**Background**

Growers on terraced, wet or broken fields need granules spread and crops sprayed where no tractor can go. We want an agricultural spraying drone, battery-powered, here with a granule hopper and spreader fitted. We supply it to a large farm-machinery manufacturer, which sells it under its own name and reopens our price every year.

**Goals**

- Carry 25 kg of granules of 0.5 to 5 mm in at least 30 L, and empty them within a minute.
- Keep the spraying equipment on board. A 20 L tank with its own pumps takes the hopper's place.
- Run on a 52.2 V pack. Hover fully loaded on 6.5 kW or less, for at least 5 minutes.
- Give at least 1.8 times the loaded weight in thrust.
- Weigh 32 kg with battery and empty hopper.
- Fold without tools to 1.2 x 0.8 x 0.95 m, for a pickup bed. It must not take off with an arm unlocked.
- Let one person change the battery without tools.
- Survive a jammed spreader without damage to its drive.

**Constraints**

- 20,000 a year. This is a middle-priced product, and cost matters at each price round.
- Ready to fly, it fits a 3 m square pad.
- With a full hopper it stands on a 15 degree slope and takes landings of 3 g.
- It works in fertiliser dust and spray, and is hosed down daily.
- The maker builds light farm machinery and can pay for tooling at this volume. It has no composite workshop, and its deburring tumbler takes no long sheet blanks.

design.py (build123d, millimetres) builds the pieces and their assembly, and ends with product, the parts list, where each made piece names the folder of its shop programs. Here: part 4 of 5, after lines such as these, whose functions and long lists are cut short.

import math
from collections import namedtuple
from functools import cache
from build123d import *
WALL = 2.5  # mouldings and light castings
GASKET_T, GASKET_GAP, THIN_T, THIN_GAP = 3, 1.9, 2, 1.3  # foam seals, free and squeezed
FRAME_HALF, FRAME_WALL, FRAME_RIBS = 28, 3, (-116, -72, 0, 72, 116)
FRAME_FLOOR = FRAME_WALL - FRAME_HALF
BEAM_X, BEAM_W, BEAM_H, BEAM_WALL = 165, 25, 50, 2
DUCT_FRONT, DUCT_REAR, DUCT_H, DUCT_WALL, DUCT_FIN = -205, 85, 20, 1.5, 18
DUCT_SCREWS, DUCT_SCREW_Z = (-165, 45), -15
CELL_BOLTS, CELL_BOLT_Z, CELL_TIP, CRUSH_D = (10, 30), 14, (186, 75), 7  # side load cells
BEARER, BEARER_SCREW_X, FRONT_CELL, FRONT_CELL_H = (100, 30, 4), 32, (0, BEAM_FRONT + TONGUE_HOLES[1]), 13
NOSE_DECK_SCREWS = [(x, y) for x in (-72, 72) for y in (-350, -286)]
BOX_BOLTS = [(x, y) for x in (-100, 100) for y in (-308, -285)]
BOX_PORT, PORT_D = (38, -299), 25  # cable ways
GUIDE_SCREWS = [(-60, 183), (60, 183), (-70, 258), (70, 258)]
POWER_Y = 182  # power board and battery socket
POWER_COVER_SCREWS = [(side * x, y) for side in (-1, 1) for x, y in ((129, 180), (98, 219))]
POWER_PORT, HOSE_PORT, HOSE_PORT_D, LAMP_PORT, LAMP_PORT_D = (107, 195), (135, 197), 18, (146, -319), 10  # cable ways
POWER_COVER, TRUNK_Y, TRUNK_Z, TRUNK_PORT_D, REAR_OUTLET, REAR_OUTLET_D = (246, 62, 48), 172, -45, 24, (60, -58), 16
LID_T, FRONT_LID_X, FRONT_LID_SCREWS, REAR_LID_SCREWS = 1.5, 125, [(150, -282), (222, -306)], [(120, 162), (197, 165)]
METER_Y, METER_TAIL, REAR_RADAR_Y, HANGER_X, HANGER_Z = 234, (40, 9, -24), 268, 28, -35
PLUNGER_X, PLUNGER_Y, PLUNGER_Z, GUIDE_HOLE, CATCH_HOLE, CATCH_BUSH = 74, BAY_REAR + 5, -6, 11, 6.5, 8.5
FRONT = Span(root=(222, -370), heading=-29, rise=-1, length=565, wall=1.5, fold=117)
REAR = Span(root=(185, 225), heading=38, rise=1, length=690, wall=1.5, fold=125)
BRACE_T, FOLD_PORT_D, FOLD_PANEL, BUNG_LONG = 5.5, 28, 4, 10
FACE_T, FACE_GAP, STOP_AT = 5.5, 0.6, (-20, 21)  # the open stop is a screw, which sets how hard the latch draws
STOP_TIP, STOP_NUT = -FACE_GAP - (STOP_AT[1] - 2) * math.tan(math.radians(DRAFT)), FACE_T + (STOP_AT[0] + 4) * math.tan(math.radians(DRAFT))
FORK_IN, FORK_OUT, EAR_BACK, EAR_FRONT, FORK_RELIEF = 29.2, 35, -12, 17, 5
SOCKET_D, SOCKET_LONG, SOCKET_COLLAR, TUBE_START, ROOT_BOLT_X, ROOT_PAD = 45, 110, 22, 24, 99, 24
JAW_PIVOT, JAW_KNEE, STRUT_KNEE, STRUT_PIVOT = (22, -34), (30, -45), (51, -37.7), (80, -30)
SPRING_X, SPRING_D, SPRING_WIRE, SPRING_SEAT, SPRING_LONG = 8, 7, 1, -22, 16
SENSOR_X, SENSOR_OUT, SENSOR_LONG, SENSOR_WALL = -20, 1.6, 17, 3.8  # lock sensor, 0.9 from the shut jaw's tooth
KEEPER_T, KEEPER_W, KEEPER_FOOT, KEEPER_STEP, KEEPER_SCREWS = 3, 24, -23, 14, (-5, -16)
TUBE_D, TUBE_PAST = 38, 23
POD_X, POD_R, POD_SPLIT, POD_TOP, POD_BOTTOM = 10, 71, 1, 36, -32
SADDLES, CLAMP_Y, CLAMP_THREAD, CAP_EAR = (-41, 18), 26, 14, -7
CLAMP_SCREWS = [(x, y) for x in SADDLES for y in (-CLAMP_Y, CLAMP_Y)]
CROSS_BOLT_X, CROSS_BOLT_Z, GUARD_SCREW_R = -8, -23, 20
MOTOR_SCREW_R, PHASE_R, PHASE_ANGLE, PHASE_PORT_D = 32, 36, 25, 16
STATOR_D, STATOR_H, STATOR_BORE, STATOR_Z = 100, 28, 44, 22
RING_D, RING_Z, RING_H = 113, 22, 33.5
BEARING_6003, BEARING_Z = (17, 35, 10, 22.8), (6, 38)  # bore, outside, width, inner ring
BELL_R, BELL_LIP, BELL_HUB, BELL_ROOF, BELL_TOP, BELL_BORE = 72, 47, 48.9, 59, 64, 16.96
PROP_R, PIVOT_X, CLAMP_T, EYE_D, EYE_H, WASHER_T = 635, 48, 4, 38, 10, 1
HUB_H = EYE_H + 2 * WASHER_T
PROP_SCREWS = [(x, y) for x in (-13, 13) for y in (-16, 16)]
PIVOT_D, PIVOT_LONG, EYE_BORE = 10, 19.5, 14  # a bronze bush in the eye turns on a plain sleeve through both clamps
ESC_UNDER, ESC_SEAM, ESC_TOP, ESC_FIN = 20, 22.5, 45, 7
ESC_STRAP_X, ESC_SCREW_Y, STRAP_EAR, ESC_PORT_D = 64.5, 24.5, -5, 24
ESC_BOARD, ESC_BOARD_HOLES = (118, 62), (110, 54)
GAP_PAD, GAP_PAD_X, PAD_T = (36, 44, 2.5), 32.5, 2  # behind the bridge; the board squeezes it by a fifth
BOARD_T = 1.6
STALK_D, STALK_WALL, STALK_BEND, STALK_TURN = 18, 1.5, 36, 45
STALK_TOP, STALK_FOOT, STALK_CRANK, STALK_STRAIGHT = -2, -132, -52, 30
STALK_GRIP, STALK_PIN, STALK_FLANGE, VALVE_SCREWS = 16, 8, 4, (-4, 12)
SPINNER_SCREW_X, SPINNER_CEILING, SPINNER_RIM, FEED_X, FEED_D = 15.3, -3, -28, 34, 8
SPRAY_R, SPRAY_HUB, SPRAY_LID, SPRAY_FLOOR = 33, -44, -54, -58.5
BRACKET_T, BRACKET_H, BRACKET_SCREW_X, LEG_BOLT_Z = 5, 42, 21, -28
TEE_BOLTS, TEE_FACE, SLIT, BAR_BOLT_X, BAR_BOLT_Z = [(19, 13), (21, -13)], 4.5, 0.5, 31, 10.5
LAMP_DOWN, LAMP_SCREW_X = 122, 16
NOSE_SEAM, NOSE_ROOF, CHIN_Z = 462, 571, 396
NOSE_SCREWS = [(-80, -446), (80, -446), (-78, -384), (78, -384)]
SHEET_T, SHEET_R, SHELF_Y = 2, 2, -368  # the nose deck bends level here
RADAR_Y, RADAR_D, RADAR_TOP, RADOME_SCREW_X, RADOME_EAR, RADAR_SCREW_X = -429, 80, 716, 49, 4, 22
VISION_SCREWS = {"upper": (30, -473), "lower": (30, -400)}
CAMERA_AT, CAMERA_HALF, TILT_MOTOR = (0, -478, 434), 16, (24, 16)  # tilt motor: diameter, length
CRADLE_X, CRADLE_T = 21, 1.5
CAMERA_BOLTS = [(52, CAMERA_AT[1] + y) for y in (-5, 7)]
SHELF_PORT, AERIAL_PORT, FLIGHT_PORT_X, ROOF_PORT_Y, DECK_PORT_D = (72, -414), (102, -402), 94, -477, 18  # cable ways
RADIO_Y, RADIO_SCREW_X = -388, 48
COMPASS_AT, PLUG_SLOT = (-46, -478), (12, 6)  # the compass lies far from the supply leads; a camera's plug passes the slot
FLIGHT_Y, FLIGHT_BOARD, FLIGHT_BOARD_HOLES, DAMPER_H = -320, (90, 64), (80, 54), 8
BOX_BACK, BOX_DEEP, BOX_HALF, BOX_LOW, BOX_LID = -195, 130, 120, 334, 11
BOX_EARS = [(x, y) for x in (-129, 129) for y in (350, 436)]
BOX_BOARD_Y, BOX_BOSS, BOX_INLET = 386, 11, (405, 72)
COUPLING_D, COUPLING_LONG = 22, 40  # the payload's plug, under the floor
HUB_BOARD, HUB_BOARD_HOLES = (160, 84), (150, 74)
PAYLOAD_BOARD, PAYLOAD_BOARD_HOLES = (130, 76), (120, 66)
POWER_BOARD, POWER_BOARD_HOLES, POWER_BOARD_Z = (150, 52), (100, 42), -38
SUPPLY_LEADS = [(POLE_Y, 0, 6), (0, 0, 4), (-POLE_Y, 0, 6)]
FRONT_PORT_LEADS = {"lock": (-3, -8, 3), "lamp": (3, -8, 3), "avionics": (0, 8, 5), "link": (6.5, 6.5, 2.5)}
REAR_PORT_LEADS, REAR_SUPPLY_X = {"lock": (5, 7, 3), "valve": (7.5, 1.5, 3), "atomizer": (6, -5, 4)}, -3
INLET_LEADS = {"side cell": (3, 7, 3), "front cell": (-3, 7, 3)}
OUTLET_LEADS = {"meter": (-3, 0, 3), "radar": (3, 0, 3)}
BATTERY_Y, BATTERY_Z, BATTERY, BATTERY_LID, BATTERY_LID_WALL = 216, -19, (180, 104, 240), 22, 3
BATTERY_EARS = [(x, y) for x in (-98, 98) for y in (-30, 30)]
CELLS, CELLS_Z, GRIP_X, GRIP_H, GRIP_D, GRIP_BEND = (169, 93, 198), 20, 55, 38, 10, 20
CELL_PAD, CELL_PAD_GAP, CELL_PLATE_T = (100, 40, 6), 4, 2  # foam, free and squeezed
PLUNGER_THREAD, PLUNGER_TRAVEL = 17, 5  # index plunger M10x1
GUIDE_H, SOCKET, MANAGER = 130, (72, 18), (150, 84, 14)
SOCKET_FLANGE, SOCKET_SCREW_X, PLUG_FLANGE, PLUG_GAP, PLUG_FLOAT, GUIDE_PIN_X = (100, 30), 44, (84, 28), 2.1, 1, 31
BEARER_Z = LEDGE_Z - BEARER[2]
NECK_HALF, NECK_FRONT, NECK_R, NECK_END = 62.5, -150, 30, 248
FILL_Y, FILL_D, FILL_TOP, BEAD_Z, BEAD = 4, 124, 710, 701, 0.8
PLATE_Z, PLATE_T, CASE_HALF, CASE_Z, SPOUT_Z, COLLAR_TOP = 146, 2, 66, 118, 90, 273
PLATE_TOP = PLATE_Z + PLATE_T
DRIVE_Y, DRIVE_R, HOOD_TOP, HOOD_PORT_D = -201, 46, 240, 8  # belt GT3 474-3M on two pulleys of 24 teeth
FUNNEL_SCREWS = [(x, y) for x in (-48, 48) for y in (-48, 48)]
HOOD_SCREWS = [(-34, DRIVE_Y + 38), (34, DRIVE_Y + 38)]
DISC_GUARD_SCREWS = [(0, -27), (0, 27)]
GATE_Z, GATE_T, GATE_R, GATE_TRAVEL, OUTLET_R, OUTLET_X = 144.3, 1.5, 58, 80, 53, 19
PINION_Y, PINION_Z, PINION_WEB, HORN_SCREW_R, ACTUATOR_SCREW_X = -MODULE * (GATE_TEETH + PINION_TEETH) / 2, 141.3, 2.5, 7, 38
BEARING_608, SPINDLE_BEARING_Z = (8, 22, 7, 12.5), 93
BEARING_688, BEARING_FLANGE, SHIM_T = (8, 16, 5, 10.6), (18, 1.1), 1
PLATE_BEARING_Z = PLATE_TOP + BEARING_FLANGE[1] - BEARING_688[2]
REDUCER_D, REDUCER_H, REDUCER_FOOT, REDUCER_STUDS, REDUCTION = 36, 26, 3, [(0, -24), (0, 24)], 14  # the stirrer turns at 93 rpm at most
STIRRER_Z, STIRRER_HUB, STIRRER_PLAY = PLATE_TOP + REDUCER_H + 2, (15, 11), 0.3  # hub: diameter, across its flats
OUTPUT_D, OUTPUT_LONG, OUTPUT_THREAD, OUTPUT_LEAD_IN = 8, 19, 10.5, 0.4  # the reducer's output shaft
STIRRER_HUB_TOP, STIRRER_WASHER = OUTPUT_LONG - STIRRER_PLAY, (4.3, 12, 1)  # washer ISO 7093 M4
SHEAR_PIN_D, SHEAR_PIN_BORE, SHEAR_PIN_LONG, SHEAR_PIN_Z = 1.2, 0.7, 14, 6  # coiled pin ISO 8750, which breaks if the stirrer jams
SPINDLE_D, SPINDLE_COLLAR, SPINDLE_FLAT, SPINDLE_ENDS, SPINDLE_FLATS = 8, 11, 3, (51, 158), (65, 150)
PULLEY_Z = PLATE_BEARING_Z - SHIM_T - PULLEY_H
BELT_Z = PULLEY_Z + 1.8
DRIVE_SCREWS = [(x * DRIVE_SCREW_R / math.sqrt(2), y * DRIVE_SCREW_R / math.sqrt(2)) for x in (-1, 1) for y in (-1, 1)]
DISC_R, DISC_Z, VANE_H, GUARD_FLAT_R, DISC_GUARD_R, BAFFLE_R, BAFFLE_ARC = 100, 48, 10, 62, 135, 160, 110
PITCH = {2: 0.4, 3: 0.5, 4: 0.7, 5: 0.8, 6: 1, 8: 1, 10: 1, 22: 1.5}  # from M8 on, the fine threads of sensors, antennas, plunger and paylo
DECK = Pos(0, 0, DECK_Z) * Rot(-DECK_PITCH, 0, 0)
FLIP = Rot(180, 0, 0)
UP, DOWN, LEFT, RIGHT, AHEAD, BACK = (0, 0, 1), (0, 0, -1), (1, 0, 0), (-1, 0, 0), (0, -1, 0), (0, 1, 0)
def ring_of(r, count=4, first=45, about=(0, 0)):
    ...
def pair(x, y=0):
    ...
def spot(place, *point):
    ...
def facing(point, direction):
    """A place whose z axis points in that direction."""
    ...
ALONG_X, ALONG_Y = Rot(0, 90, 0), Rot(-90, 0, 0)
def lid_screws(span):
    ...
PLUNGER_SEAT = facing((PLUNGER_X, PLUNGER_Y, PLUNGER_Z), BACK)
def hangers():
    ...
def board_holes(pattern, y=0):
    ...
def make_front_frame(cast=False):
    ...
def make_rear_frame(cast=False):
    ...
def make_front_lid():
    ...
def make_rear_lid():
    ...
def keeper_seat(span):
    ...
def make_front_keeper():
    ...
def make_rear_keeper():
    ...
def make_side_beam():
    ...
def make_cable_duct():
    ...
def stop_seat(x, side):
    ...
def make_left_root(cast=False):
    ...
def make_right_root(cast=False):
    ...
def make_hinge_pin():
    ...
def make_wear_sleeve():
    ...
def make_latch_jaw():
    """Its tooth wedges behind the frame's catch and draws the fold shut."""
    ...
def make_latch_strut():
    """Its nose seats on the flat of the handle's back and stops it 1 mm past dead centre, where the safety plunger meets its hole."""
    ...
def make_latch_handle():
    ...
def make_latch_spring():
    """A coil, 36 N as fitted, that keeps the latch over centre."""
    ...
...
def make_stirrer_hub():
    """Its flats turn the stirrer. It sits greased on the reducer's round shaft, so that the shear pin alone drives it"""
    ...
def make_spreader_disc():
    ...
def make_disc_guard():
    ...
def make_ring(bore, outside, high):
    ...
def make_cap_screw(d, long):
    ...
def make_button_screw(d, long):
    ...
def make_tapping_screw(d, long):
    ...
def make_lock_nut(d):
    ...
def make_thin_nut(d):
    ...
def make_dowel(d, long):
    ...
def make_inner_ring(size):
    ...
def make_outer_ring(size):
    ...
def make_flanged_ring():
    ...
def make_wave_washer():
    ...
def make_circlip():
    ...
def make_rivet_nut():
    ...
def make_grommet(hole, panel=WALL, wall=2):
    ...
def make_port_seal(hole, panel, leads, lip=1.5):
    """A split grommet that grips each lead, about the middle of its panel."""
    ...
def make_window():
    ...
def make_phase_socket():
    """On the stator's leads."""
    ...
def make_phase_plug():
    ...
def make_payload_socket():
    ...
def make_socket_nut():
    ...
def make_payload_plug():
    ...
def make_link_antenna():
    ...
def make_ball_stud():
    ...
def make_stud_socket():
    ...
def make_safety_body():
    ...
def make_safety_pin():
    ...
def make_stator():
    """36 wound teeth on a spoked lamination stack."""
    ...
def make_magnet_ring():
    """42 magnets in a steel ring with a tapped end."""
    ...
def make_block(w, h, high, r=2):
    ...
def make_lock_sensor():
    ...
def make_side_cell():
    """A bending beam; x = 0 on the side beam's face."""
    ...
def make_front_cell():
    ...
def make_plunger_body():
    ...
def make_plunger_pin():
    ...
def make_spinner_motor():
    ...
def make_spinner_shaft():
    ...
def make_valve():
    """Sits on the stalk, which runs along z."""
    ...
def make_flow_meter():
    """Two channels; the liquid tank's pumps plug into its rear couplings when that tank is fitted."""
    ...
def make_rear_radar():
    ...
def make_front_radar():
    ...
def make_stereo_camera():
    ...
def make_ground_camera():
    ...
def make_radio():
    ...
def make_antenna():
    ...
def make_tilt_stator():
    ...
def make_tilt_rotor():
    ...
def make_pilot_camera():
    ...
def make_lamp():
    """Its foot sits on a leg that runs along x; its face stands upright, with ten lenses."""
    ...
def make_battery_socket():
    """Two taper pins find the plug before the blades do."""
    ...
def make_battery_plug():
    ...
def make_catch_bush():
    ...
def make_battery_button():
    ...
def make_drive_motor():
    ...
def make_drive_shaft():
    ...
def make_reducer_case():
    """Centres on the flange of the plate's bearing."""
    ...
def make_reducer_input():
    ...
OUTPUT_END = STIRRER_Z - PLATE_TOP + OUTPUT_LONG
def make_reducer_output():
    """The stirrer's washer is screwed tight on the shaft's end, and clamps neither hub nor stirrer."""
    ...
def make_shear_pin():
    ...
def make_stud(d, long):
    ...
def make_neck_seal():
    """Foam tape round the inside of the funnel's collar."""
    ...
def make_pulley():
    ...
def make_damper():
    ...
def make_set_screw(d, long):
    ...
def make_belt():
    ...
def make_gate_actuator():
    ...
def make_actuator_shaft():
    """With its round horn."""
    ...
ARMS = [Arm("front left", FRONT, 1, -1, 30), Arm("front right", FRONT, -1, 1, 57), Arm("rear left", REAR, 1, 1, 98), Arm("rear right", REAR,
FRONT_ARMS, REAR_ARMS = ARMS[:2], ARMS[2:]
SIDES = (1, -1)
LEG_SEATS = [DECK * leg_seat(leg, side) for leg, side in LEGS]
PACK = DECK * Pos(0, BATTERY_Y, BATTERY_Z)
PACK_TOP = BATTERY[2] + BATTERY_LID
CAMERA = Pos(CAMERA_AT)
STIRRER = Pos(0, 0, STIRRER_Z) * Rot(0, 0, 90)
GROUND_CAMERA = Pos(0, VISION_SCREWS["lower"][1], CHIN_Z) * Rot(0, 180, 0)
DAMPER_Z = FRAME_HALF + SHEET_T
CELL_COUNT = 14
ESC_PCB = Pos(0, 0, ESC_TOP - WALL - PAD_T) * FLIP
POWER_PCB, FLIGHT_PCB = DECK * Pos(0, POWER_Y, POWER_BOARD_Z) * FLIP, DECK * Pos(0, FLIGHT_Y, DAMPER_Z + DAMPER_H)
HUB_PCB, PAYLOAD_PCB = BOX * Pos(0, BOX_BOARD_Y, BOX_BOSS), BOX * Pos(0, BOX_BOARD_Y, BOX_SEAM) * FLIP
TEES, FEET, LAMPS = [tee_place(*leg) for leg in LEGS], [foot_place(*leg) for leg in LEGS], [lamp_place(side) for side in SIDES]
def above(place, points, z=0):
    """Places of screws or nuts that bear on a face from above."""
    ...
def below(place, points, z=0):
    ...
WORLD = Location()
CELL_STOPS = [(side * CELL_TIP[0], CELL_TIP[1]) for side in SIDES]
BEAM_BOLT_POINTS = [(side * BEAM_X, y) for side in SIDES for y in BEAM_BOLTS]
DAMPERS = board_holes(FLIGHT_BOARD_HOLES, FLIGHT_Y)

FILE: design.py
HOSE_PORTS = above(DECK, pair(*HOSE_PORT), FRAME_FLOOR)
DECK_PORTS = above(WORLD, pair(*SHELF_PORT) + pair(*AERIAL_PORT), SHELF_TOP) + above(DECK, pair(FLIGHT_PORT_X, FLIGHT_Y), DAMPER_Z)
CLAMP_TOP = 2 * CLAMP_T + HUB_H
FRONT_PORTS, REAR_PORTS = ([DECK * Pos(s * x, y, FRAME_FLOOR - panel / 2) * Rot(0, 90 - 90 * s, 0) for s in SIDES] for (x, y), panel in ((BOX_PORT, FRAME_WALL + WALL), (POWER_PORT, FRAME_WALL)))
INLETS, OUTLETS = [BOX * box_inlet(s) * Pos(0, 0, -WALL / 2) * Rot(0, 90 - 90 * s, 0) for s in SIDES], [DECK * place * Pos(0, 0, -WALL / 2) for place in power_outlets()]
CELL_MIDDLE = CELLS_Z + CELLS[2] / 2
CELL_PADS = [PACK * Plane((s * x, s * y, CELL_MIDDLE), UP, Vector(out) * s).location for s in SIDES for k in SIDES
             for x, y, out in ((CELLS[0] / 2, k * 21, LEFT), (k * 55, CELLS[1] / 2, BACK))] + [PACK * Pos(0, 0, MANAGER_TOP)]

# Screws, nuts, pins and washers: the standard part, and the place of each copy. Screws in metal threads go in with thread locker
FASTENERS = {
    "Beam bolt": ("ISO4762 M5x60", above(DECK, BEAM_BOLT_POINTS, BEAM_H / 2)),
    "Beam nut": ("ISO10511 M5", below(DECK, BEAM_BOLT_POINTS, -BEAM_H / 2)),
    "Duct screw": ("TAPPING 4.2x9.5", [DECK * facing((s * (BEAM_X - BEAM_W / 2 - DUCT_WALL), y, DUCT_SCREW_Z), (-s, 0, 0)) for s in SIDES for y in DUCT_SCREWS]),
    "Side cell screw": ("ISO7380 M5x35", [DECK * facing((s * (BEAM_X - BEAM_W / 2), y, CELL_BOLT_Z), (-s, 0, 0)) for s in SIDES for y in CELL_BOLTS]),
    "Front cell screw": ("ISO7380 M5x45", below(DECK, [FRONT_CELL], FRONT_CELL_H - BEARER_Z)),
    "Hopper screw": ("ISO4762 M5x55", below(DECK, CELL_STOPS, 2 * CELL_BOLT_Z - BEARER_Z)),
    "Bearer screw": ("ISO7380 M5x16", [p for bearer in BEARERS for p in below(bearer, pair(BEARER_SCREW_X))]),
    "Stop screw": ("ISO4026 M5x10", [a.hinge * stop_seat(STOP_TIP + 10, a.side) for a in ARMS]),
    "Stop nut": ("ISO4035 M5", [a.hinge * stop_seat(STOP_NUT, a.side) for a in ARMS]),
    "Hinge screw": ("ISO7380 M6x12", [a.pin * Pos(0, 0, -FORK_OUT - 1.6) * FLIP for a in ARMS]),
    "Root bolt": ("ISO7380 M5x55", [a.tube * facing((ROOT_BOLT_X, -ROOT_PAD, 0), AHEAD) for a in ARMS]),
    "Keeper screw": ("TAPPING 4.2x9.5", [a.keeper * facing((BEAM_X + BEAM_W / 2 + KEEPER_T, 0, z), LEFT) for a in ARMS for z in KEEPER_SCREWS]),
    "Latch pivot": ("ISO2338 5x16", [p for a in ARMS for p in above(a.latch, [JAW_PIVOT, STRUT_PIVOT], -8)]),
    "Latch pin": ("ISO2338 5x10", [p for a in ARMS for p in above(a.latch, [JAW_KNEE, STRUT_KNEE], -5)]),
    "Clamp screw": ("ISO4762 M5x20", [p for a in ARMS for p in below(a.pod, CLAMP_SCREWS, CAP_EAR)]),
    "Cross bolt": ("ISO4762 M4x50", [a.pod * Pos(CROSS_BOLT_X, 0, CROSS_BOLT_Z) * FLIP for a in ARMS]),
    "Guard screw": ("ISO7380 M3x12", [p for a in FRONT_ARMS for p in below(a.pod, guard_screws(), POD_BOTTOM)]),
    "Motor screw": ("ISO4762 M5x12", [p for a in ARMS for p in below(a.motor, ring_of(MOTOR_SCREW_R, first=0), -FRAME_WALL)]),
    "Ring screw": ("ISO7380 M3x8", [p for a in ARMS for p in above(a.rotor, RING_SCREWS, BELL_ROOF)]),
    "Propeller screw": ("ISO4762 M5x30", [p for a in ARMS for p in above(a.hub, PROP_SCREWS, CLAMP_TOP)]),
    "Blade bolt": ("ISO7380 M8x35", [p for a in ARMS for p in below(a.hub, pair(-PIVOT_X))]),
    "Blade nut": ("ISO10511 M8", [p for a in ARMS for p in above(a.hub, pair(-PIVOT_X), CLAMP_TOP)]),
    "Strap screw": ("ISO4762 M3x35", [p for a in ARMS for p in below(a.esc, ESC_SCREWS, STRAP_EAR)]),
    "Controller board screw": ("ISO7380 M3x6", [p for a in ARMS for p in below(a.esc, board_holes(ESC_BOARD_HOLES), ESC_TOP - WALL - PAD_T - BOARD_T)]),
    "Lens screw": ("TAPPING 2.9x19", [p for a in ARMS for p in below(a.esc, LENS_SCREWS, ESC_UNDER)]),
    "Stalk screw": ("ISO4762 M3x16", [p for a in REAR_ARMS for p in below(a.pod, guard_screws(), POD_BOTTOM - STALK_FLANGE)]),
    "Stalk pin": ("ISO2338 3x24", [a.stalk * Pos(x, -12, z) * ALONG_Y for a in REAR_ARMS for x, z in ((0, STALK_TOP - STALK_PIN), (STALK_CRANK, STALK_FOOT + STALK_PIN))]),
    "Valve screw": ("ISO4762 M3x8", [a.stalk * STALK_MIDDLE * facing((0, STALK_D / 2 - STALK_WALL - 0.5, z), AHEAD) for a in REAR_ARMS for z in VALVE_SCREWS]),
    "Atomizer screw": ("ISO7380 M3x8", [p for a in REAR_ARMS for p in above(a.spinner, pair(SPINNER_SCREW_X))]),
    "Spray disc screw": ("ISO7380 M3x8", [a.spinner * Pos(0, 0, SPRAY_FLOOR) * FLIP for a in REAR_ARMS]),
    "Bracket screw": ("ISO4762 M5x16", [p for seat in LEG_SEATS for p in below(seat, pair(BRACKET_SCREW_X), -BRACKET_T)]),
    "Leg bolt": ("ISO4762 M4x35", [seat * facing((0, -13.6, LEG_BOLT_Z), AHEAD) for seat in LEG_SEATS]),
    "Leg nut": ("ISO10511 M4", [seat * facing((0, 13.6, LEG_BOLT_Z), BACK) for seat in LEG_SEATS]),
    "Tee bolt": ("ISO4762 M4x16", [p for tee in TEES for p in above(tee, TEE_BOLTS, TEE_FACE)]),
    "Tee nut": ("ISO10511 M4", [p for tee in TEES for p in below(tee, TEE_BOLTS, -TEE_FACE)]),
    "Crossbar bolt": ("ISO7380 M4x30", [tee * Pos(BAR_BOLT_X, 0, BAR_BOLT_Z) for tee in TEES]),
    "Crossbar nut": ("ISO10511 M4", [tee * Pos(BAR_BOLT_X, 0, -BAR_BOLT_Z) * FLIP for tee in TEES]),
    "Lamp screw": ("ISO4762 M3x12", [p for lamp in LAMPS for p in below(lamp, [(0, -LAMP_SCREW_X), (0, LAMP_SCREW_X)], STRAP_EAR)]),
    "Lid screw": ("ISO7380 M4x10", above(DECK, lid_screws(FRONT) + lid_screws(REAR), FRAME_HALF + LID_T)),
    "Nose deck screw": ("ISO7380 M4x10", above(DECK, NOSE_DECK_SCREWS, DAMPER_Z)),
    "Damper screw": ("ISO7380 M3x5", below(DECK, DAMPERS, FRAME_HALF)),
    "Flight board screw": ("ISO7380 M3x5", above(DECK, DAMPERS, DAMPER_Z + DAMPER_H + BOARD_T)),
    "Radio screw": ("ISO7380 M3x8", above(WORLD, pair(RADIO_SCREW_X, RADIO_Y), SHELF_TOP)),
    "Radar screw": ("ISO7380 M4x10", below(WORLD, pair(RADAR_SCREW_X, RADAR_Y), SHELF.Z)),
    "Radome bolt": ("ISO7380 M4x12", above(WORLD, pair(RADOME_SCREW_X, RADAR_Y), SHELF_TOP + RADOME_EAR)),
    "Radome nut": ("ISO10511 M4", below(WORLD, pair(RADOME_SCREW_X, RADAR_Y), SHELF.Z)),
    "Camera bolt": ("ISO7380 M4x10", above(WORLD, CAMERA_BOLTS, SHELF_TOP)),
    "Camera nut": ("ISO10511 M4", below(WORLD, CAMERA_BOLTS, SHELF.Z - SHEET_T)),
    "Tilt motor screw": ("ISO4762 M2x6", above(CAMERA * Plane.YZ.location, TILT_SCREWS, BRACKET_X + SHEET_T)),
    "Cradle screw": ("ISO4762 M2x6", below(CAMERA * Plane.YZ.location, CRADLE_SCREWS, CRADLE_X - CRADLE_T)),
    "Camera screw": ("ISO4762 M2x6", above(CAMERA * ALONG_Y, CAMERA_SCREWS, CAMERA_HALF + CRADLE_T)),

    "Roof screw": ("TAPPING 2.9x9.5", above(WORLD, ANTENNA_SCREWS + pair(*VISION_SCREWS["upper"]), NOSE_ROOF + WALL)),
    "Ground camera screw": ("TAPPING 2.9x9.5", below(WORLD, pair(*VISION_SCREWS["lower"]), CHIN_Z - WALL)),
    "Chin screw": ("TAPPING 4.2x32", below(WORLD, NOSE_SCREWS, SHELF.Z - WALL)),
    "Box bolt": ("ISO7380 M5x14", above(DECK, BOX_BOLTS, FRAME_FLOOR)),
    "Box nut": ("ISO10511 M5", below(DECK, BOX_BOLTS, -FRAME_HALF - WALL)),
    "Distribution board screw": ("TAPPING 2.9x9.5", above(BOX, board_holes(HUB_BOARD_HOLES, BOX_BOARD_Y), BOX_BOSS + BOARD_T)),
    "Payload board screw": ("TAPPING 2.9x9.5", below(BOX, board_holes(PAYLOAD_BOARD_HOLES, BOX_BOARD_Y), BOX_SEAM - BOARD_T)),
    "Front cover screw": ("TAPPING 4.2x19", above(BOX, BOX_EARS, BOX_SEAM + WALL)),
    "Power board screw": ("ISO7380 M3x8", below(DECK, board_holes(POWER_BOARD_HOLES, POWER_Y), POWER_BOARD_Z - BOARD_T)),
    "Power cover screw": ("ISO4762 M4x12", below(DECK, POWER_COVER_SCREWS, POWER_ROWS[0][0] - WALL)),
    "Guide screw": ("ISO7380 M4x12", above(DECK, GUIDE_SCREWS, FRAME_FLOOR + WALL)),
    "Socket screw": ("ISO7380 M3x12", above(DECK, pair(SOCKET_SCREW_X, POWER_Y), FRAME_FLOOR + WALL)),
    "Hanger screw": ("ISO7380 M4x12", below(DECK, hangers(), HANGER_Z - 3)),
    "Battery lid screw": ("TAPPING 2.9x13", above(PACK, BATTERY_EARS, BATTERY_LID_ROWS[0][0] + WALL)),
    "Handle screw": ("ISO7380 M5x12", below(PACK, pair(GRIP_X), PACK_TOP - BATTERY_LID_WALL)),
    "Neck screw": ("ISO7380 M5x16", [seat * Pos(0, 0, WALL + 1.1) for seat in NECK_SEATS]),
    "Funnel screw": ("TAPPING 4.2x19", above(WORLD, FUNNEL_SCREWS, PLATE_TOP + WALL)),
    "Hood screw": ("TAPPING 4.2x19", above(WORLD, HOOD_SCREWS, PLATE_TOP + WALL)),
    "Disc guard screw": ("TAPPING 4.2x19", below(WORLD, DISC_GUARD_SCREWS, SPOUT_Z - WALL)),
    "Drive screw": ("ISO7380 M3x8", below(Pos(0, DRIVE_Y), DRIVE_SCREWS, PLATE_Z) + below(WORLD, pair(ACTUATOR_SCREW_X, PINION_Y), PLATE_Z)),
    "Set screw": ("ISO4026 M4x5", [Pos(SPINDLE_FLAT + 5, y, PULLEY_Z + 16) * ALONG_X for y in (0, DRIVE_Y)]),
    "Pinion screw": ("ISO7380 M3x6", below(Pos(0, PINION_Y), ring_of(HORN_SCREW_R), PINION_Z)),
    "Reducer stud": ("STUD M3x10", above(WORLD, REDUCER_STUDS, PLATE_Z)),
    "Reducer nut": ("ISO10511 M3", above(WORLD, REDUCER_STUDS, PLATE_TOP + REDUCER_FOOT)),
    "Stirrer screw": ("ISO7380 M4x10", [Pos(0, 0, STIRRER_Z + OUTPUT_LONG + STIRRER_WASHER[2])]),
    "Disc screw": ("ISO7380 M4x12", [Pos(0, 0, DISC_Z) * FLIP]),
}


def fitted(name):
    """All copies of a fastener."""
    title, places = FASTENERS[name]
    standard, size = title.split()
    make = {"ISO4762": make_cap_screw, "ISO7380": make_button_screw, "TAPPING": make_tapping_screw, "ISO10511": make_lock_nut, "ISO2338": make_dowel,
            "ISO4026": make_set_screw, "ISO4035": make_thin_nut, "STUD": make_stud}[standard]
    return copies(make(*map(float, size.lstrip("M").split("x"))), places)


def copies(piece, places):
    return [place * piece for place in places]


if __name__ == "__main__":
    assembly = Compound(children=[
        DECK * make_front_frame(),  # Front frame-1
        DECK * make_rear_frame(),  # Rear frame-1
        *copies(make_front_lid(), [DECK * Pos(0, 0, FRAME_HALF), DECK * Pos(0, 0, FRAME_HALF + LID_T) * Rot(0, 180, 0)]),  # Front lid
        DECK * Pos(0, 0, FRAME_HALF) * make_rear_lid(),  # Rear lid-1
        *copies(make_side_beam(), above(DECK, pair(-BEAM_X))),  # Side beam
        *copies(make_cable_duct(), [DECK * Pos(s * BEAM_X, sum(DUCT_SCREWS) / 2, -BEAM_H / 2) * Rot(0, 0, 90 - 90 * s) for s in SIDES]),  # Cable duct
        *copies(make_side_cell(), [DECK * Pos(s * (BEAM_X + BEAM_W / 2), 0, CELL_BOLT_Z) * Rot(0, 90 - 90 * s, 0) for s in SIDES]),  # Side load cell
        *copies(make_ring(5.3, CRUSH_D, BEAM_W), [seat * FLIP for seat in FASTENERS["Side cell screw"][1]]),  # Crush sleeve
        DECK * Pos(*FRONT_CELL, BEARER_Z - FRONT_CELL_H) * make_front_cell(),  # Front load cell-1
        *copies(make_front_keeper(), [a.keeper for a in FRONT_ARMS]),  # Front keeper
        *copies(make_rear_keeper(), [a.keeper for a in REAR_ARMS]),  # Rear keeper
        *copies(make_stud_socket(), [a.keeper * keeper_seat(a.span) for a in ARMS]),  # Stud socket
        *copies(make_ball_stud(), [a.stud for a in ARMS]),  # Ball stud
        *copies(make_wear_sleeve(), [a.pin * end * Pos(0, 0, FRAME_HALF) for a in ARMS for end in (WORLD, FLIP)]),  # Wear sleeve
        *copies(make_lock_sensor(), [a.sensor for a in ARMS]),  # Lock sensor
        *copies(make_thin_nut(8), [a.sensor * Pos(0, 0, -SENSOR_WALL) * FLIP for a in ARMS]),  # Sensor nut
        *copies(make_grommet(FOLD_PORT_D, FOLD_PANEL, 1.5), [a.port for a in ARMS]),  # Fold grommet
        *copies(make_grommet(HOSE_PORT_D, FRAME_WALL), HOSE_PORTS),  # Hose grommet
        *copies(make_port_seal(PORT_D, FRAME_WALL + WALL, SUPPLY_LEADS + [*FRONT_PORT_LEADS.values()]), FRONT_PORTS),  # Front port seal
        *copies(make_port_seal(PORT_D, FRAME_WALL, [(REAR_SUPPLY_X, y, d) for y, _, d in SUPPLY_LEADS] + [*REAR_PORT_LEADS.values()], 1), REAR_PORTS),  # Rear port seal
        *copies(make_left_root(), [a.hinge for a in ARMS[::2]]),  # Left root
        *copies(make_right_root(), [a.hinge for a in ARMS[1::2]]),  # Right root
        *copies(make_hinge_pin(), [a.pin * Pos(0, 0, FORK_OUT) for a in ARMS]),  # Hinge pin
        *copies(make_ring(6.4, 18, 1.6), [a.pin * Pos(0, 0, -FORK_OUT) * FLIP for a in ARMS]),  # Hinge washer
        *copies(make_latch_jaw(), [a.latch for a in ARMS]),  # Latch jaw
        *copies(make_latch_strut(), [a.latch for a in ARMS]),  # Latch strut
        *copies(make_latch_handle(), [a.latch for a in ARMS]),  # Latch handle
        *copies(make_latch_spring(), [a.latch * facing((SPRING_X, SPRING_SEAT, 0), AHEAD) for a in ARMS]),  # Latch spring
        *copies(make_safety_body(), [a.safety for a in ARMS]),  # Safety plunger body
        *copies(make_safety_pin(), [a.safety for a in ARMS]),  # Safety plunger pin
        *copies(make_front_tube(), [a.tube for a in FRONT_ARMS]),  # Front tube
        *copies(make_rear_tube(), [a.tube for a in REAR_ARMS]),  # Rear tube
        *copies(make_front_cable_clamp(), [a.bung for a in FRONT_ARMS]),  # Front cable clamp
        *copies(make_cable_clamp(), [a.bung for a in REAR_ARMS]),  # Cable clamp
        *copies(make_motor_mount(), [a.pod for a in ARMS]),  # Motor mount
        *copies(make_mount_cap(), [a.pod for a in ARMS]),  # Mount cap
        *copies(make_motor_guard(), [a.pod for a in ARMS]),  # Motor guard
        *copies(make_motor_base(), [a.motor for a in ARMS]),  # Motor base
        *copies(make_phase_socket(), [a.phases for a in ARMS]),  # Phase socket
        *copies(make_phase_plug(), [a.phases for a in ARMS]),  # Phase plug
        *copies(make_stator(), [a.motor * Pos(0, 0, STATOR_Z) for a in ARMS]),  # Stator
        *copies(make_outer_ring(BEARING_6003), [a.motor * Pos(0, 0, z) for a in ARMS for z in BEARING_Z]),  # Motor bearing outer
        *copies(make_inner_ring(BEARING_6003), [a.motor * Pos(0, 0, z) for a in ARMS for z in BEARING_Z]),  # Motor bearing inner
        *copies(make_bearing_spacer(), [a.motor * Pos(0, 0, BEARING_Z[0] + BEARING_6003[2]) for a in ARMS]),  # Bearing spacer
        *copies(make_bearing_cover(), [a.motor for a in ARMS]),  # Bearing cover
        *copies(make_motor_bell(), [a.rotor for a in ARMS]),  # Motor bell
        *copies(make_magnet_ring(), [a.rotor * Pos(0, 0, RING_Z) for a in ARMS]),  # Magnet ring
        *copies(make_motor_shaft(), [a.rotor for a in ARMS]),  # Motor shaft
        *copies(make_wave_washer(), [a.rotor * Pos(0, 0, BEARING_Z[1] + BEARING_6003[2]) for a in ARMS]),  # Wave washer
        *copies(make_circlip(), [a.rotor * Pos(0, 0, BEARING_Z[0] - 1) for a in ARMS]),  # Circlip
        *copies(make_blade_clamp(), [a.hub * Pos(0, 0, z) for a in ARMS for z in (0, CLAMP_T + HUB_H)]),  # Blade clamp
        *copies(make_propeller_hub(), [a.hub * Pos(0, 0, CLAMP_T) for a in ARMS]),  # Propeller hub
        *copies(make_ring(PIVOT_D + 0.2, 32, WASHER_T), [b * Pos(0, 0, z) for a in ARMS for b in a.blades for z in (-HUB_H / 2, EYE_H / 2)]),  # Friction washer
        *copies(make_ring(8.1, PIVOT_D, PIVOT_LONG), [b * Pos(0, 0, -CLAMP_TOP / 2) for a in ARMS for b in a.blades]),  # Pivot sleeve
        *copies(make_ring(PIVOT_D + 0.05, EYE_BORE, EYE_H), [b * Pos(0, 0, -EYE_H / 2) for a in ARMS for b in a.blades]),  # Blade bush
        *copies(make_blade_cw(), [b for a in ARMS if a.spin < 0 for b in a.blades]),  # Blade CW
        *copies(make_blade_ccw(), [b for a in ARMS if a.spin > 0 for b in a.blades]),  # Blade CCW
        *copies(make_controller_case(), [a.esc for a in ARMS]),  # Controller case
        *copies(make_controller_saddle(), [a.esc for a in ARMS]),  # Controller saddle
        *copies(make_controller_lens(), [a.esc for a in ARMS]),  # Controller lens
        *copies(make_controller_board(), [a.esc * ESC_PCB for a in ARMS]),  # Controller board
        *copies(make_block(*GAP_PAD), [a.esc * Pos(GAP_PAD_X, 0, ESC_TOP - WALL) * FLIP for a in ARMS]),  # Thermal pad
        *copies(make_controller_gasket(), [a.esc * Pos(0, 0, ESC_SEAM) for a in ARMS]),  # Controller gasket
        *copies(make_port_seal(ESC_PORT_D, 1, ESC_PORT_LEADS, 0), [a.esc * Pos(0, 0, ESC_SEAM - 1) for a in ARMS]),  # Controller seal
        *copies(make_window(), [a.esc * ESC_WINDOW for a in ARMS]),  # Lamp window
        *copies(make_controller_strap(), [p for a in ARMS for p in above(a.esc, pair(ESC_STRAP_X))]),  # Controller strap
        *copies(make_stalk_socket(), [a.stalk for a in REAR_ARMS]),  # Stalk socket
        *copies(make_stalk(), [a.stalk for a in REAR_ARMS]),  # Stalk
        *copies(make_valve(), [a.stalk * STALK_MIDDLE for a in REAR_ARMS]),  # Solenoid valve
        *copies(make_atomizer_housing(), [a.spinner for a in REAR_ARMS]),  # Atomizer housing
        *copies(make_feed_tube(), [a.spinner for a in REAR_ARMS]),  # Feed tube
        *copies(make_spinner_motor(), [a.spinner * Pos(0, 0, SPINNER_CEILING) for a in REAR_ARMS]),  # Atomizer motor
        *copies(make_spinner_shaft(), [a.spinner for a in REAR_ARMS]),  # Atomizer shaft
        *copies(make_spray_disc(), [a.spinner for a in REAR_ARMS]),  # Spray disc
        *copies(make_spray_disc_lid(), [a.spinner for a in REAR_ARMS]),  # Spray disc lid
        DECK * Pos(0, METER_Y, HANGER_Z) * make_flow_meter(),  # Flow meter-1
        *copies(make_leg_bracket(), LEG_SEATS),  # Leg bracket
        WORLD * make_left_loop(),  # Left loop-1
        WORLD * make_right_loop(),  # Right loop-1
        TEES[0] * Pos(TEES[0].position.X, 0) * make_front_crossbar(),  # Front crossbar-1
        TEES[2] * Pos(TEES[2].position.X, 0) * make_rear_crossbar(),  # Rear crossbar-1
        *copies(make_tee_half(), TEES),  # Tee half
        *copies(make_tee_mate(), TEES),  # Tee mate
        *copies(make_foot_pad(), FEET),  # Foot pad
        *copies(make_lamp(), LAMPS),  # Lamp
        *copies(make_lamp_strap(), LAMPS),  # Lamp strap
        WORLD * make_nose_deck(),  # Nose deck-1
        *copies(make_grommet(DECK_PORT_D, SHEET_T), DECK_PORTS),  # Deck grommet
        *copies(make_grommet(LAMP_PORT_D, FRAME_WALL), below(DECK, pair(*LAMP_PORT), -FRAME_HALF)),  # Frame grommet
        WORLD * make_nose_shell(),  # Nose shell-1
        WORLD * make_chin(),  # Chin-1
        Pos(0, RADAR_Y, SHELF_TOP) * make_radome(),  # Radome-1
        Pos(0, RADAR_Y, SHELF_TOP) * make_front_radar(),  # Front radar-1
        DECK * Pos(0, REAR_RADAR_Y, HANGER_Z) * make_rear_radar(),  # Rear radar-1
        *copies(make_antenna_cap(), above(WORLD, ANTENNAS, NOSE_ROOF)),  # Antenna cap
        *copies(make_antenna(), above(WORLD, ANTENNAS, NOSE_ROOF)),  # Antenna
        Pos(0, VISION_SCREWS["upper"][1], NOSE_ROOF) * make_stereo_camera(),  # Stereo camera-1
        GROUND_CAMERA * make_ground_camera(),  # Ground camera-1
        Pos(0, RADIO_Y, SHELF.Z) * make_radio(),  # Radio module-1
        *copies(make_link_antenna(), [BOX * seat for seat in LINK_SEATS]),  # Link antenna
        *copies(make_thin_nut(8), [BOX * seat * Pos(0, 0, -WALL) * FLIP for seat in LINK_SEATS]),  # Antenna nut
        Pos(*COMPASS_AT, SHELF_TOP) * make_block(18, 18, 8),  # Compass-1
        *copies(make_damper(), above(DECK, DAMPERS, DAMPER_Z)),  # Damper
        FLIGHT_PCB * make_flight_board(),  # Flight board-1
        CAMERA * make_camera_bracket(),  # Camera bracket-1
        CAMERA * make_tilt_stator(),  # Tilt stator-1
        CAMERA * make_tilt_rotor(),  # Tilt rotor-1
        CAMERA * make_camera_cradle(),  # Camera cradle-1
        CAMERA * make_pilot_camera(),  # Pilot camera-1
        BOX * make_electronics_box(),  # Electronics box-1
        BOX * Pos(0, 0, BOX_DEEP) * make_box_gasket(),  # Box gasket-1
        BOX * make_front_cover(),  # Front cover-1
        *copies(make_port_seal(PORT_D, WALL, SUPPLY_LEADS + [*INLET_LEADS.values()]), INLETS),  # Box grommet
        INLETS[1] * Pos(*INLET_LEADS["front cell"][:2], -4) * make_dowel(3.3, 8),  # Blanking plug-1
        BOX * BOX_OUTLET * make_payload_socket(),  # Payload socket-1
        BOX * BOX_OUTLET * Pos(0, 0, -WALL) * FLIP * make_socket_nut(),  # Socket nut-1
        BOX * BOX_OUTLET * make_payload_plug(),  # Payload plug-1
        HUB_PCB * make_distribution_board(),  # Distribution board-1
        PAYLOAD_PCB * make_payload_board(),  # Payload board-1
        POWER_PCB * make_power_board(),  # Power board-1
        DECK * Pos(0, POWER_Y, POWER_BOARD_Z) * make_battery_socket(),  # Battery socket-1
        DECK * make_power_cover(),  # Power cover-1
        DECK * Pos(0, POWER_Y, -FRAME_HALF - GASKET_GAP) * make_socket_gasket(),  # Socket gasket-1
        DECK * Pos(0, POWER_Y, -FRAME_HALF - THIN_T) * make_power_gasket(),  # Power gasket-1
        *copies(make_port_seal(TRUNK_PORT_D, WALL, SUPPLY_LEADS), OUTLETS[:2]),  # Grommet
        OUTLETS[2] * make_port_seal(REAR_OUTLET_D, WALL, OUTLET_LEADS.values()),  # Outlet seal-1
        PACK * make_battery_guide(),  # Battery guide-1
        DECK * PLUNGER_SEAT * make_plunger_body(),  # Plunger body-1
        DECK * PLUNGER_SEAT * make_plunger_pin(),  # Plunger pin-1
        PACK * make_battery_case(),  # Battery case-1
        PACK * make_battery_lid(),  # Battery lid-1
        PACK * Pos(0, 0, PACK_TOP) * make_battery_handle(),  # Battery handle-1
        PACK * Pos(*SOCKET_AT) * make_battery_plug(),  # Battery plug-1
        PACK * Pos(*SOCKET_AT, WALL) * make_plug_gasket(),  # Plug gasket-1
        PACK * Pos(0, 0, BATTERY[2]) * make_battery_gasket(),  # Battery gasket-1
        PACK * facing((PLUNGER_X, BATTERY[1] / 2, PLUNGER_Z - BATTERY_Z), BACK) * make_catch_bush(),  # Catch bush-1
        PACK * Pos(0, 0, CELLS_Z - CELL_PLATE_T) * make_cell_plate(),  # Cell plate-1
        *copies(make_cell_pad(), CELL_PADS),  # Cell pad
        *copies(make_block(CELLS[0] / CELL_COUNT, *CELLS[1:]), [PACK * Pos(CELLS[0] * ((k + 0.5) / CELL_COUNT - 0.5), 0, CELLS_Z) for k in range(CELL_COUNT)]),  # Pouch cell
        PACK * Pos(0, 0, CELLS_Z + CELLS[2]) * make_block(*MANAGER),  # Battery manager-1
        PACK * Pos(*BUTTON_AT, PACK_TOP) * make_battery_button(),  # Battery button-1
        WORLD * make_hopper(),  # Hopper-1
        *copies(make_rivet_nut(), HOPPER_SEATS),  # Rivet nut
        *copies(make_hopper_bearer(), BEARERS),  # Hopper bearer
        Pos(0, FILL_Y) * make_sieve(),  # Sieve-1
        Pos(0, FILL_Y, LID_UNDER - GASKET_T) * make_lid_seal(),  # Lid seal-1
        Pos(0, FILL_Y) * make_hopper_lid(),  # Hopper lid-1
        WORLD * make_funnel(),  # Funnel-1
        Pos(0, 0, NECK_END + 1) * make_neck_seal(),  # Neck seal-1
        Pos(0, 0, PLATE_Z) * make_outlet_plate(),  # Outlet plate-1
        Pos(0, 0, PLATE_BEARING_Z) * make_flanged_ring(),  # Plate bearing outer-1
        Pos(0, 0, PLATE_BEARING_Z) * make_inner_ring(BEARING_688),  # Plate bearing inner-1
        Pos(0, 0, PLATE_BEARING_Z - SHIM_T) * make_ring(SPINDLE_D, 10, SHIM_T),  # Spindle shim-1
        Pos(0, 0, PLATE_TOP) * make_reducer_case(),  # Reducer case-1
        Pos(0, 0, PLATE_TOP) * make_reducer_input(),  # Reducer input-1
        Pos(0, 0, PLATE_TOP) * Rot(0, 0, 90) * make_reducer_output(),  # Reducer output-1
        WORLD * make_gate_seat(),  # Gate seat-1
        Pos(0, 0, GATE_Z) * make_gate(),  # Gate-1
        Pos(0, PINION_Y, PINION_Z) * make_gate_pinion(),  # Gate pinion-1
        Pos(0, PINION_Y, PLATE_TOP) * make_gate_actuator(),  # Gate servo-1
        Pos(0, PINION_Y, PLATE_TOP) * make_actuator_shaft(),  # Gate servo shaft-1
        WORLD * make_drive_case(),  # Drive case-1
        Pos(0, DRIVE_Y) * make_drive_hood(),  # Drive hood-1
        Pos(0, DRIVE_Y, HOOD_TOP) * make_grommet(HOOD_PORT_D, WALL, 1.5),  # Hood grommet-1
        Pos(0, DRIVE_Y, PLATE_TOP) * make_drive_motor(),  # Spreader motor-1
        Pos(0, DRIVE_Y, PLATE_TOP) * make_drive_shaft(),  # Spreader motor shaft-1

        *copies(make_pulley(), [Pos(0, y, PULLEY_Z) for y in (0, DRIVE_Y)]),  # Pulley
        Pos(0, 0, BELT_Z) * make_belt(),  # Belt-1
        Pos(0, 0, SPINDLE_BEARING_Z) * make_outer_ring(BEARING_608),  # Spindle bearing outer-1
        Pos(0, 0, SPINDLE_BEARING_Z) * make_inner_ring(BEARING_608),  # Spindle bearing inner-1
        WORLD * make_spindle(),  # Spindle-1
        STIRRER * Pos(0, 0, SHEET_T) * FLIP * make_stirrer(),  # Stirrer-1
        STIRRER * make_stirrer_hub(),  # Stirrer hub-1
        STIRRER * Pos(0, -SHEAR_PIN_LONG / 2, SHEAR_PIN_Z) * ALONG_Y * make_shear_pin(),  # Shear pin-1
        STIRRER * Pos(0, 0, OUTPUT_LONG) * make_ring(*STIRRER_WASHER),  # Stirrer washer-1
        WORLD * make_spreader_disc(),  # Spreader disc-1
        WORLD * make_disc_guard(),  # Disc guard-1
        *fitted("Beam bolt"),  # Beam bolt
        *fitted("Beam nut"),  # Beam nut
        *fitted("Duct screw"),  # Duct screw
        *fitted("Side cell screw"),  # Side cell screw
        *fitted("Front cell screw"),  # Front cell screw
        *fitted("Hopper screw"),  # Hopper screw
        *fitted("Bearer screw"),  # Bearer screw
        *fitted("Stop screw"),  # Stop screw
        *fitted("Stop nut"),  # Stop nut
        *fitted("Hinge screw"),  # Hinge screw
        *fitted("Root bolt"),  # Root bolt
        *fitted("Keeper screw"),  # Keeper screw
        *fitted("Latch pivot"),  # Latch pivot
        *fitted("Latch pin"),  # Latch pin
        *fitted("Clamp screw"),  # Clamp screw
        *fitted("Cross bolt"),  # Cross bolt
        *fitted("Guard screw"),  # Guard screw
        *fitted("Motor screw"),  # Motor screw
        *fitted("Ring screw"),  # Ring screw
        *fitted("Propeller screw"),  # Propeller screw
        *fitted("Blade bolt"),  # Blade bolt
        *fitted("Blade nut"),  # Blade nut
        *fitted("Strap screw"),  # Strap screw
        *fitted("Controller board screw"),  # Controller board screw
        *fitted("Lens screw"),  # Lens screw
        *fitted("Stalk screw"),  # Stalk screw
        *fitted("Stalk pin"),  # Stalk pin
        *fitted("Valve screw"),  # Valve screw
        *fitted("Atomizer screw"),  # Atomizer screw
        *fitted("Spray disc screw"),  # Spray disc screw
        *fitted("Bracket screw"),  # Bracket screw
        *fitted("Leg bolt"),  # Leg bolt
        *fitted("Leg nut"),  # Leg nut
        *fitted("Tee bolt"),  # Tee bolt
        *fitted("Tee nut"),  # Tee nut
        *fitted("Crossbar bolt"),  # Crossbar bolt
        *fitted("Crossbar nut"),  # Crossbar nut
        *fitted("Lamp screw"),  # Lamp screw
        *fitted("Lid screw"),  # Lid screw
        *fitted("Nose deck screw"),  # Nose deck screw
        *fitted("Damper screw"),  # Damper screw
        *fitted("Flight board screw"),  # Flight board screw
        *fitted("Radio screw"),  # Radio screw
        *fitted("Radar screw"),  # Radar screw
        *fitted("Radome bolt"),  # Radome bolt
        *fitted("Radome nut"),  # Radome nut
        *fitted("Camera bolt"),  # Camera bolt
        *fitted("Camera nut"),  # Camera nut
        *fitted("Tilt motor screw"),  # Tilt motor screw
        *fitted("Cradle screw"),  # Cradle screw
        *fitted("Camera screw"),  # Camera screw
        *fitted("Roof screw"),  # Roof screw
        *fitted("Ground camera screw"),  # Ground camera screw
        *fitted("Chin screw"),  # Chin screw
        *fitted("Box bolt"),  # Box bolt
        *fitted("Box nut"),  # Box nut
        *fitted("Distribution board screw"),  # Distribution board screw
        *fitted("Payload board screw"),  # Payload board screw
        *fitted("Front cover screw"),  # Front cover screw
        *fitted("Power board screw"),  # Power board screw
        *fitted("Power cover screw"),  # Power cover screw
        *fitted("Guide screw"),  # Guide screw
        *fitted("Socket screw"),  # Socket screw
        *fitted("Hanger screw"),  # Hanger screw
        *fitted("Battery lid screw"),  # Battery lid screw
        *fitted("Handle screw"),  # Handle screw
        *fitted("Neck screw"),  # Neck screw
        *fitted("Funnel screw"),  # Funnel screw
        *fitted("Hood screw"),  # Hood screw
        *fitted("Disc guard screw"),  # Disc guard screw
        *fitted("Drive screw"),  # Drive screw
        *fitted("Set screw"),  # Set screw
        *fitted("Pinion screw"),  # Pinion screw
        *fitted("Reducer stud"),  # Reducer stud
        *fitted("Reducer nut"),  # Reducer nut
        *fitted("Stirrer screw"),  # Stirrer screw
        *fitted("Disc screw"),  # Disc screw
    ])

    # ------------------------------------------------------------ pieces

    CAST, NYLON, BLEND, TUBING, SHEET, STEEL = "aluminium A380", "PA6-GF30", "PC-ABS", "aluminium 6061-T6", "aluminium 5052-H32", "stainless steel 304"
    BLACK, COATED, ANODISED, GREY = "#17181b plastic", "#1d1f23 paint", "black anodised", "#4f5d63 plastic"
    MADE = [
        (CAST, COATED, ["Front frame", "Rear frame", "Left root", "Right root", "Motor mount", "Mount cap", "Motor base", "Motor bell", "Propeller hub", "Controller case", "Leg bracket", "Hopper bearer"]),
        (TUBING, ANODISED, ["Side beam", "Left loop", "Right loop", "Front crossbar", "Rear crossbar", "Stalk", "Blade clamp", "Battery handle"]),
        (TUBING, "aluminium", ["Bearing spacer"]),
        (SHEET, ANODISED, ["Front lid", "Rear lid", "Nose deck", "Camera bracket", "Camera cradle", "Outlet plate", "Front keeper", "Rear keeper"]),
        (STEEL, "stainless steel", ["Hinge pin", "Latch jaw", "Latch strut", "Latch spring", "Feed tube", "Gate", "Stirrer"]),
        ("galvanised steel DX51D", COATED, ["Latch handle"]),
        ("stainless steel 303", "stainless steel", ["Spindle", "Stirrer hub"]),
        ("stainless steel 420", "stainless steel", ["Motor shaft"]),
        (NYLON, BLACK, ["Blade CW", "Blade CCW", "Motor guard", "Bearing cover", "Controller saddle", "Controller strap", "Stalk socket", "Atomizer housing", "Spray disc", "Spray disc lid",
                        "Tee half", "Tee mate", "Lamp strap", "Battery guide", "Funnel", "Drive case", "Drive hood", "Disc guard"]),
        (NYLON, "#4a7a2c plastic", ["Spreader disc"]),
        (NYLON + " V0", BLACK, ["Electronics box", "Power cover"]),
        (NYLON + " V0", "#2c3436 plastic", ["Front cover"]),
        (BLEND, GREY, ["Nose shell", "Chin", "Radome", "Antenna cap"]),
        (BLEND + " V0", "#33373b plastic", ["Battery case", "Battery lid"]),
        ("PC", "#2fbf5a plastic", ["Controller lens"]),
        ("PC", "clear", ["Cell plate"]),
        ("PVC", BLACK, ["Cable duct"]),
        ("acetal (POM)", "white plastic", ["Gate pinion", "Gate seat"]),
        ("HDPE", "#e9e6df plastic", ["Hopper"]),
        ("PP", "#b9bcc0 plastic", ["Hopper lid", "Sieve"]),
        ("rubber EPDM", "black rubber", ["Foot pad", "Cable clamp", "Front cable clamp"]),
        ("foam", "black rubber", ["Box gasket", "Lid seal", "Controller gasket", "Power gasket", "Socket gasket", "Plug gasket", "Battery gasket", "Cell pad"]),  # closed-cell EPDM
        ("FR4", "green", ["Controller board", "Flight board", "Power board", "Distribution board", "Payload board"]),
    ]

    def tapped(d, points, z0, z1, place=WORLD, male=False):
        return [{"male": male, "d": d, "pitch": PITCH[d], "from": spot(place, x, y, z0), "to": spot(place, x, y, z1)} for x, y in points]

    def unit(title, material, finish, grams, threads=()):
        return {"bought": title, "material": material, "finish": finish, "grams": grams, "threads": list(threads)}

    LIFT_MOTOR = "frameless outer-rotor brushless motor 100 x 28, 59 KV, 52 V 4600 W"
    SPIN_MOTOR = "sealed brushless motor 36 x 24 with driver and two ball bearings, 52 V 90 W, 12000 rpm"
    GEAR_MOTOR = "brushless motor 56 mm with driver and 42 mm planetary gear, 52 V 250 W, 5.2:1, 1300 rpm, 1.8 N m"
    PLUNGER, FLANGED = "index plunger M10x1, pin 5, travel 5, no rest position", "sealed flanged ball bearing F688, 8 x 16 x 5"
    SERVO = "sealed geared servo with position feedback and round horn, 12 V, 180 deg, 2 N m"
    GIMBAL = "brushless gimbal motor 24 x 16 with Hall encoder and driver, 12 V, 0.03 N m"
    SAFETY = "press-in mini index plunger, stainless, pin 4, travel 5, no rest position"
    REDUCER = "sealed stainless planetary gearbox 36 mm, two stages, 14:1, hollow input 8 with flat, output 8 with cross hole, 5 N m"
    CARBON, SPLIT = "roll-wrapped carbon fibre tube {} x {}, cut to length and drilled, standard-modulus fibre, quasi-isotropic lay-up 0/45/-45/90, E 50 GPa +-10%", "split multi-cable sealing grommet IP66 for a {} mm hole, {} leads"
    CENTRE, ACROSS = [(0, 0)], Plane.YZ.location
    pieces = {name: {"folder": name.lower().replace(" ", "_"), "material": material, "finish": finish} for material, finish, names in MADE for name in names}
    for name, seat, d, long in (("Left root", stop_seat(FACE_T, 1), 5, FACE_T), ("Right root", stop_seat(FACE_T, -1), 5, FACE_T), ("Rear frame", PLUNGER_SEAT, 10, 8)):
        pieces[name]["threads"] = tapped(d, CENTRE, 0, -long, seat)
    pieces |= {name: {"bought": title, "material": "stainless steel A2", "finish": "stainless steel"} for name, (title, _) in FASTENERS.items()}
    pieces |= {
        "Stator": unit(LIFT_MOTOR, "copper on electrical steel", "copper", 760),
        "Magnet ring": unit(LIFT_MOTOR, "steel and NdFeB", "steel", 440, tapped(3, RING_SCREWS, RING_H, STATOR_H + 0.2)),
        "Phase socket": unit("sealed keyed motor connector 16 mm, three 5 mm contacts, 70 A, 140 A peak, socket", "PA6, glass-filled", BLACK, 8),
        "Phase plug": unit("sealed keyed motor connector 16 mm, three 5 mm contacts, 70 A, 140 A peak, plug", "PA6, glass-filled", BLACK, 10),
        "Front tube": unit(CARBON.format(TUBE_D, FRONT.wall), "carbon fibre", BLACK, 150),
        "Rear tube": unit(CARBON.format(TUBE_D, REAR.wall), "carbon fibre", BLACK, 184),
        "Safety plunger body": unit(SAFETY, "stainless steel", "stainless steel", 4), "Safety plunger pin": unit(SAFETY, "stainless steel", BLACK, 3),
        "Ball stud": unit("ball stud 8 mm with female thread M5", "stainless steel", "stainless steel", 5, tapped(5, CENTRE, 0, 8.5)),
        "Stud socket": unit("rubber grommet for an 8 mm ball stud, 12 mm hole, 3 mm panel, pulls off at 100 N", "rubber EPDM", "black rubber", 1),
        "Pivot sleeve": unit("ground spacer sleeve 8.1 x 10 x 19.5", "stainless steel", "stainless steel", 4.1),
        "Blade bush": unit("oiled sintered bronze bush 10 x 14 x 10", "bronze", "bronze", 5),
        "Motor bearing outer": {"bought": "BEARING 6003"}, "Motor bearing inner": {"bought": "BEARING 6003"},
        "Spindle bearing outer": {"bought": "BEARING 608"}, "Spindle bearing inner": {"bought": "BEARING 608"},
        "Plate bearing outer": unit(FLANGED, "stainless steel", "stainless steel", 3), "Plate bearing inner": unit(FLANGED, "stainless steel", "stainless steel", 1.4),
        "Spindle shim": unit("bearing shim 8 x 10 x 1", "stainless steel", "stainless steel", 0.2),
        "Reducer case": unit(REDUCER, "stainless steel", "stainless steel", 105), "Reducer input": unit(REDUCER, "stainless steel", "stainless steel", 12),
        "Reducer output": unit(REDUCER, "stainless steel", "stainless steel", 31, tapped(4, CENTRE, OUTPUT_END - OUTPUT_THREAD, OUTPUT_END)),
        "Shear pin": unit("coiled spring pin ISO 8750 1.2 x 14, austenitic stainless, 0.65 kN in double shear", "stainless steel A2", "stainless steel", 0.08),
        "Stirrer washer": unit("large washer ISO7093 M4, 12 x 1, stainless", "stainless steel A2", "stainless steel", 0.8),
        "Neck seal": unit("self-adhesive closed-cell EPDM foam tape 6 x 1.5", "foam", "black rubber", 1),
        "Wear sleeve": unit("flanged composite bush 10 x 12 x 12, flange 18", "mild steel strip with sintered bronze and PTFE lining", "tin-plated steel", 4.17),
        "Hinge washer": unit("large or penny washer ISO7093 M6, 18 x 1.6, zinc steel", "mild steel", "zinc steel", 2.79),
        "Wave washer": unit("wave spring washer 17 x 24 x 0.25, for 17 mm shaft, 30 N", "spring steel", "bright steel", 0.432) | {"flexible": True},
        "Circlip": unit("shaft circlip DIN 471 17 x 1, groove 16.2 x 1.1", "spring steel", "blackened steel", 0.8) | {"flexible": True},
        "Friction washer": unit("ptfe washer M10, 10.2 x 32 x 1", "PTFE", "white plastic", 1.6),
        "Thermal pad": unit("thermal gap pad 36 x 44 x 2.5, 5 W/mK", "silicone", "grey rubber", 11),
        "Lamp window": unit("clear window disc 12 x 2", "PC", "clear", 0.3),
        "Lock sensor": unit("potted inductive proximity sensor M8 x 17, 2 mm on all metals, 12 V", "brass", "nickel", 8, tapped(8, CENTRE, SENSOR_OUT, SENSOR_OUT - SENSOR_LONG + 4, male=True)),
        **{name: unit("thin nut M8x1, 13 across flats", "stainless steel", "stainless steel", 3, tapped(8, CENTRE, 0, 4)) for name in ("Sensor nut", "Antenna nut")},
        "Side load cell": unit("bending beam load cell 50 kg, IP67", "aluminium", ANODISED, 60, tapped(5, [(y, 0) for y in CELL_BOLTS], 0, 15, ACROSS)),
        "Front load cell": unit("button load cell 50 kg, 26 x 13, IP67", "stainless steel", "stainless steel", 40, tapped(5, CENTRE, 0, 10.5)),
        "Atomizer motor": unit(SPIN_MOTOR, "aluminium and stainless steel", ANODISED, 70, tapped(3, pair(SPINNER_SCREW_X), 0, -7)),
        "Atomizer shaft": unit(SPIN_MOTOR, "stainless steel", "stainless steel", 16, tapped(3, CENTRE, SPRAY_FLOOR + 2.2, SPRAY_FLOOR + 10)),
        "Solenoid valve": unit("solenoid valve 2/2 for liquids, closed at rest, 24 V 4 W, 8 mm tails", "PPS", BLACK, 60, tapped(3, [(0, -z) for z in VALVE_SCREWS], 9, 17, ALONG_Y)),
        "Flow meter": unit("two-channel electromagnetic flow meter with inlet couplings, 12 V, 12 L/min each", "PPS", BLACK, 110),
        "Lamp": unit("LED spotlight, ten lenses, 24 V 20 W, IP67", "aluminium", "#59615f paint", 75, tapped(3, [(0, -LAMP_SCREW_X), (0, LAMP_SCREW_X)], 1, 10)),
        "Front radar": unit("phased-array radar module 24 GHz, 50 m, 12 V 12 W", "aluminium and FR4", "aluminium", 260, tapped(4, pair(RADAR_SCREW_X), 0, 10)),
        "Rear radar": unit("sealed phased-array radar 24 GHz, 50 m, 12 V 6 W", "PC", BLACK, 130),
        "Antenna": unit("RTK helix antenna, adhesive foot, 28 x 78", "PC", BLACK, 18),
        "Link antenna": unit("sealed stub antenna 2.4 / 5.8 GHz, 92 long, stud M8x1, with coaxial lead", "PC", BLACK, 22, tapped(8, CENTRE, 0, -10, male=True)),
        "Compass": unit("potted three-axis compass module, adhesive foot, 3.3 V", "PC", BLACK, 4),
        "Stereo camera": unit("stereo vision module with its own depth processor, 116 mm base, 12 V 3 W", "PC", "#2c3436 plastic", 80),
        "Ground camera": unit("flat stereo vision module with its own depth processor, 116 mm base, 12 V 3 W", "PC", BLACK, 45),
        "Radio module": unit("control and video link with camera input, encoder and dual RTK receiver, 12 V 8 W", "aluminium", "aluminium", 110, tapped(3, pair(RADIO_SCREW_X), 0, -8)),
        "Damper": unit("rubber buffer mount 8 x 8, two tapped holes M3", "rubber NR and steel", "black rubber", 1.5, tapped(3, CENTRE, 0, DAMPER_H)),
        "Tilt stator": unit(GIMBAL, "aluminium and steel", ANODISED, 14, tapped(2, TILT_SCREWS, BRACKET_X, BRACKET_X - 5, ACROSS)),
        "Tilt rotor": unit(GIMBAL, "aluminium and steel", ANODISED, 11, tapped(2, CRADLE_SCREWS, CRADLE_X, CRADLE_X + 6, ACROSS)),
        "Pilot camera": unit("sealed FPV camera 32 x 26, 12 V 2 W", "aluminium", ANODISED, 32, tapped(2, CAMERA_SCREWS, CAMERA_HALF, CAMERA_HALF - 6, ALONG_Y)),
        "Crush sleeve": unit("round spacer M5, 7 x 25", "stainless steel", "stainless steel", 3),
        "Deck grommet": unit("split rubber grommet for an 18 mm hole, 2 mm panel", "rubber EPDM", "black rubber", 1),
        "Frame grommet": unit("split rubber grommet for a 10 mm hole, 3 mm panel", "rubber EPDM", "black rubber", 0.6),
        "Fold grommet": unit("thin-walled rubber grommet for a 28 mm hole, 4 mm panel", "rubber EPDM", "black rubber", 1.5),
        "Hose grommet": unit("rubber grommet for an 18 mm hole, 3 mm panel", "rubber EPDM", "black rubber", 1),
        "Hood grommet": unit("sealing grommet for an 8 mm hole, 2.5 mm panel, 5 mm cable", "rubber EPDM", "black rubber", 0.4),
        "Front port seal": unit(SPLIT.format(PORT_D, 7), "rubber EPDM", "black rubber", 4), "Rear port seal": unit(SPLIT.format(PORT_D, 6), "rubber EPDM", "black rubber", 3),
        "Controller seal": unit(SPLIT.format(ESC_PORT_D, 6), "rubber EPDM", "black rubber", 2), "Outlet seal": unit(SPLIT.format(REAR_OUTLET_D, 2), "rubber EPDM", "black rubber", 1.3),
        "Box grommet": unit(SPLIT.format(PORT_D, 5), "rubber EPDM", "black rubber", 3), "Grommet": unit(SPLIT.format(TRUNK_PORT_D, 3), "rubber EPDM", "black rubber", 2.6),
        "Blanking plug": unit("blanking plug for a 3 mm way of a cable grommet", "PA6", BLACK, 0.1),
        "Payload socket": unit("keyed circular panel socket M22, 10 ways, 10 A each, IP67", "PA6, glass-filled", BLACK, 14,
                               tapped(COUPLING_D, CENTRE, 0, -12, male=True) + tapped(COUPLING_D, CENTRE, 3, 13, male=True)),
        "Socket nut": unit("lock nut M22x1.5 for a panel socket", "PA6, glass-filled", BLACK, 1.5, tapped(COUPLING_D, CENTRE, 0, 4)),
        "Payload plug": unit("keyed circular plug M22 with coupling ring, 10 ways, IP67, wired after its leads are threaded", "PA6, glass-filled", BLACK, 22, tapped(COUPLING_D, CENTRE, 4, 13)),
        "Battery socket": unit("blade battery connector 250 A, 400 A peak, with data contacts and guide pins, board half", "brass in PBT", BLACK, 85,
                               tapped(3, pair(SOCKET_SCREW_X), 2, -FRAME_HALF - POWER_BOARD_Z)),
        "Battery plug": unit("blade battery connector 250 A, 400 A peak, with data contacts, pack half", "PBT", BLACK, 75),
        "Plunger body": unit(PLUNGER, "zinc steel", "zinc steel", 10, tapped(10, CENTRE, -1, -PLUNGER_THREAD, male=True)),
        "Plunger pin": unit(PLUNGER, "steel pin, blackened, with a pa6 knob", "black", 10),
        "Catch bush": unit("blind locating bush for an index plunger, 8.4 x 6.5, bore 6.5", "stainless steel", "stainless steel", 1.4),
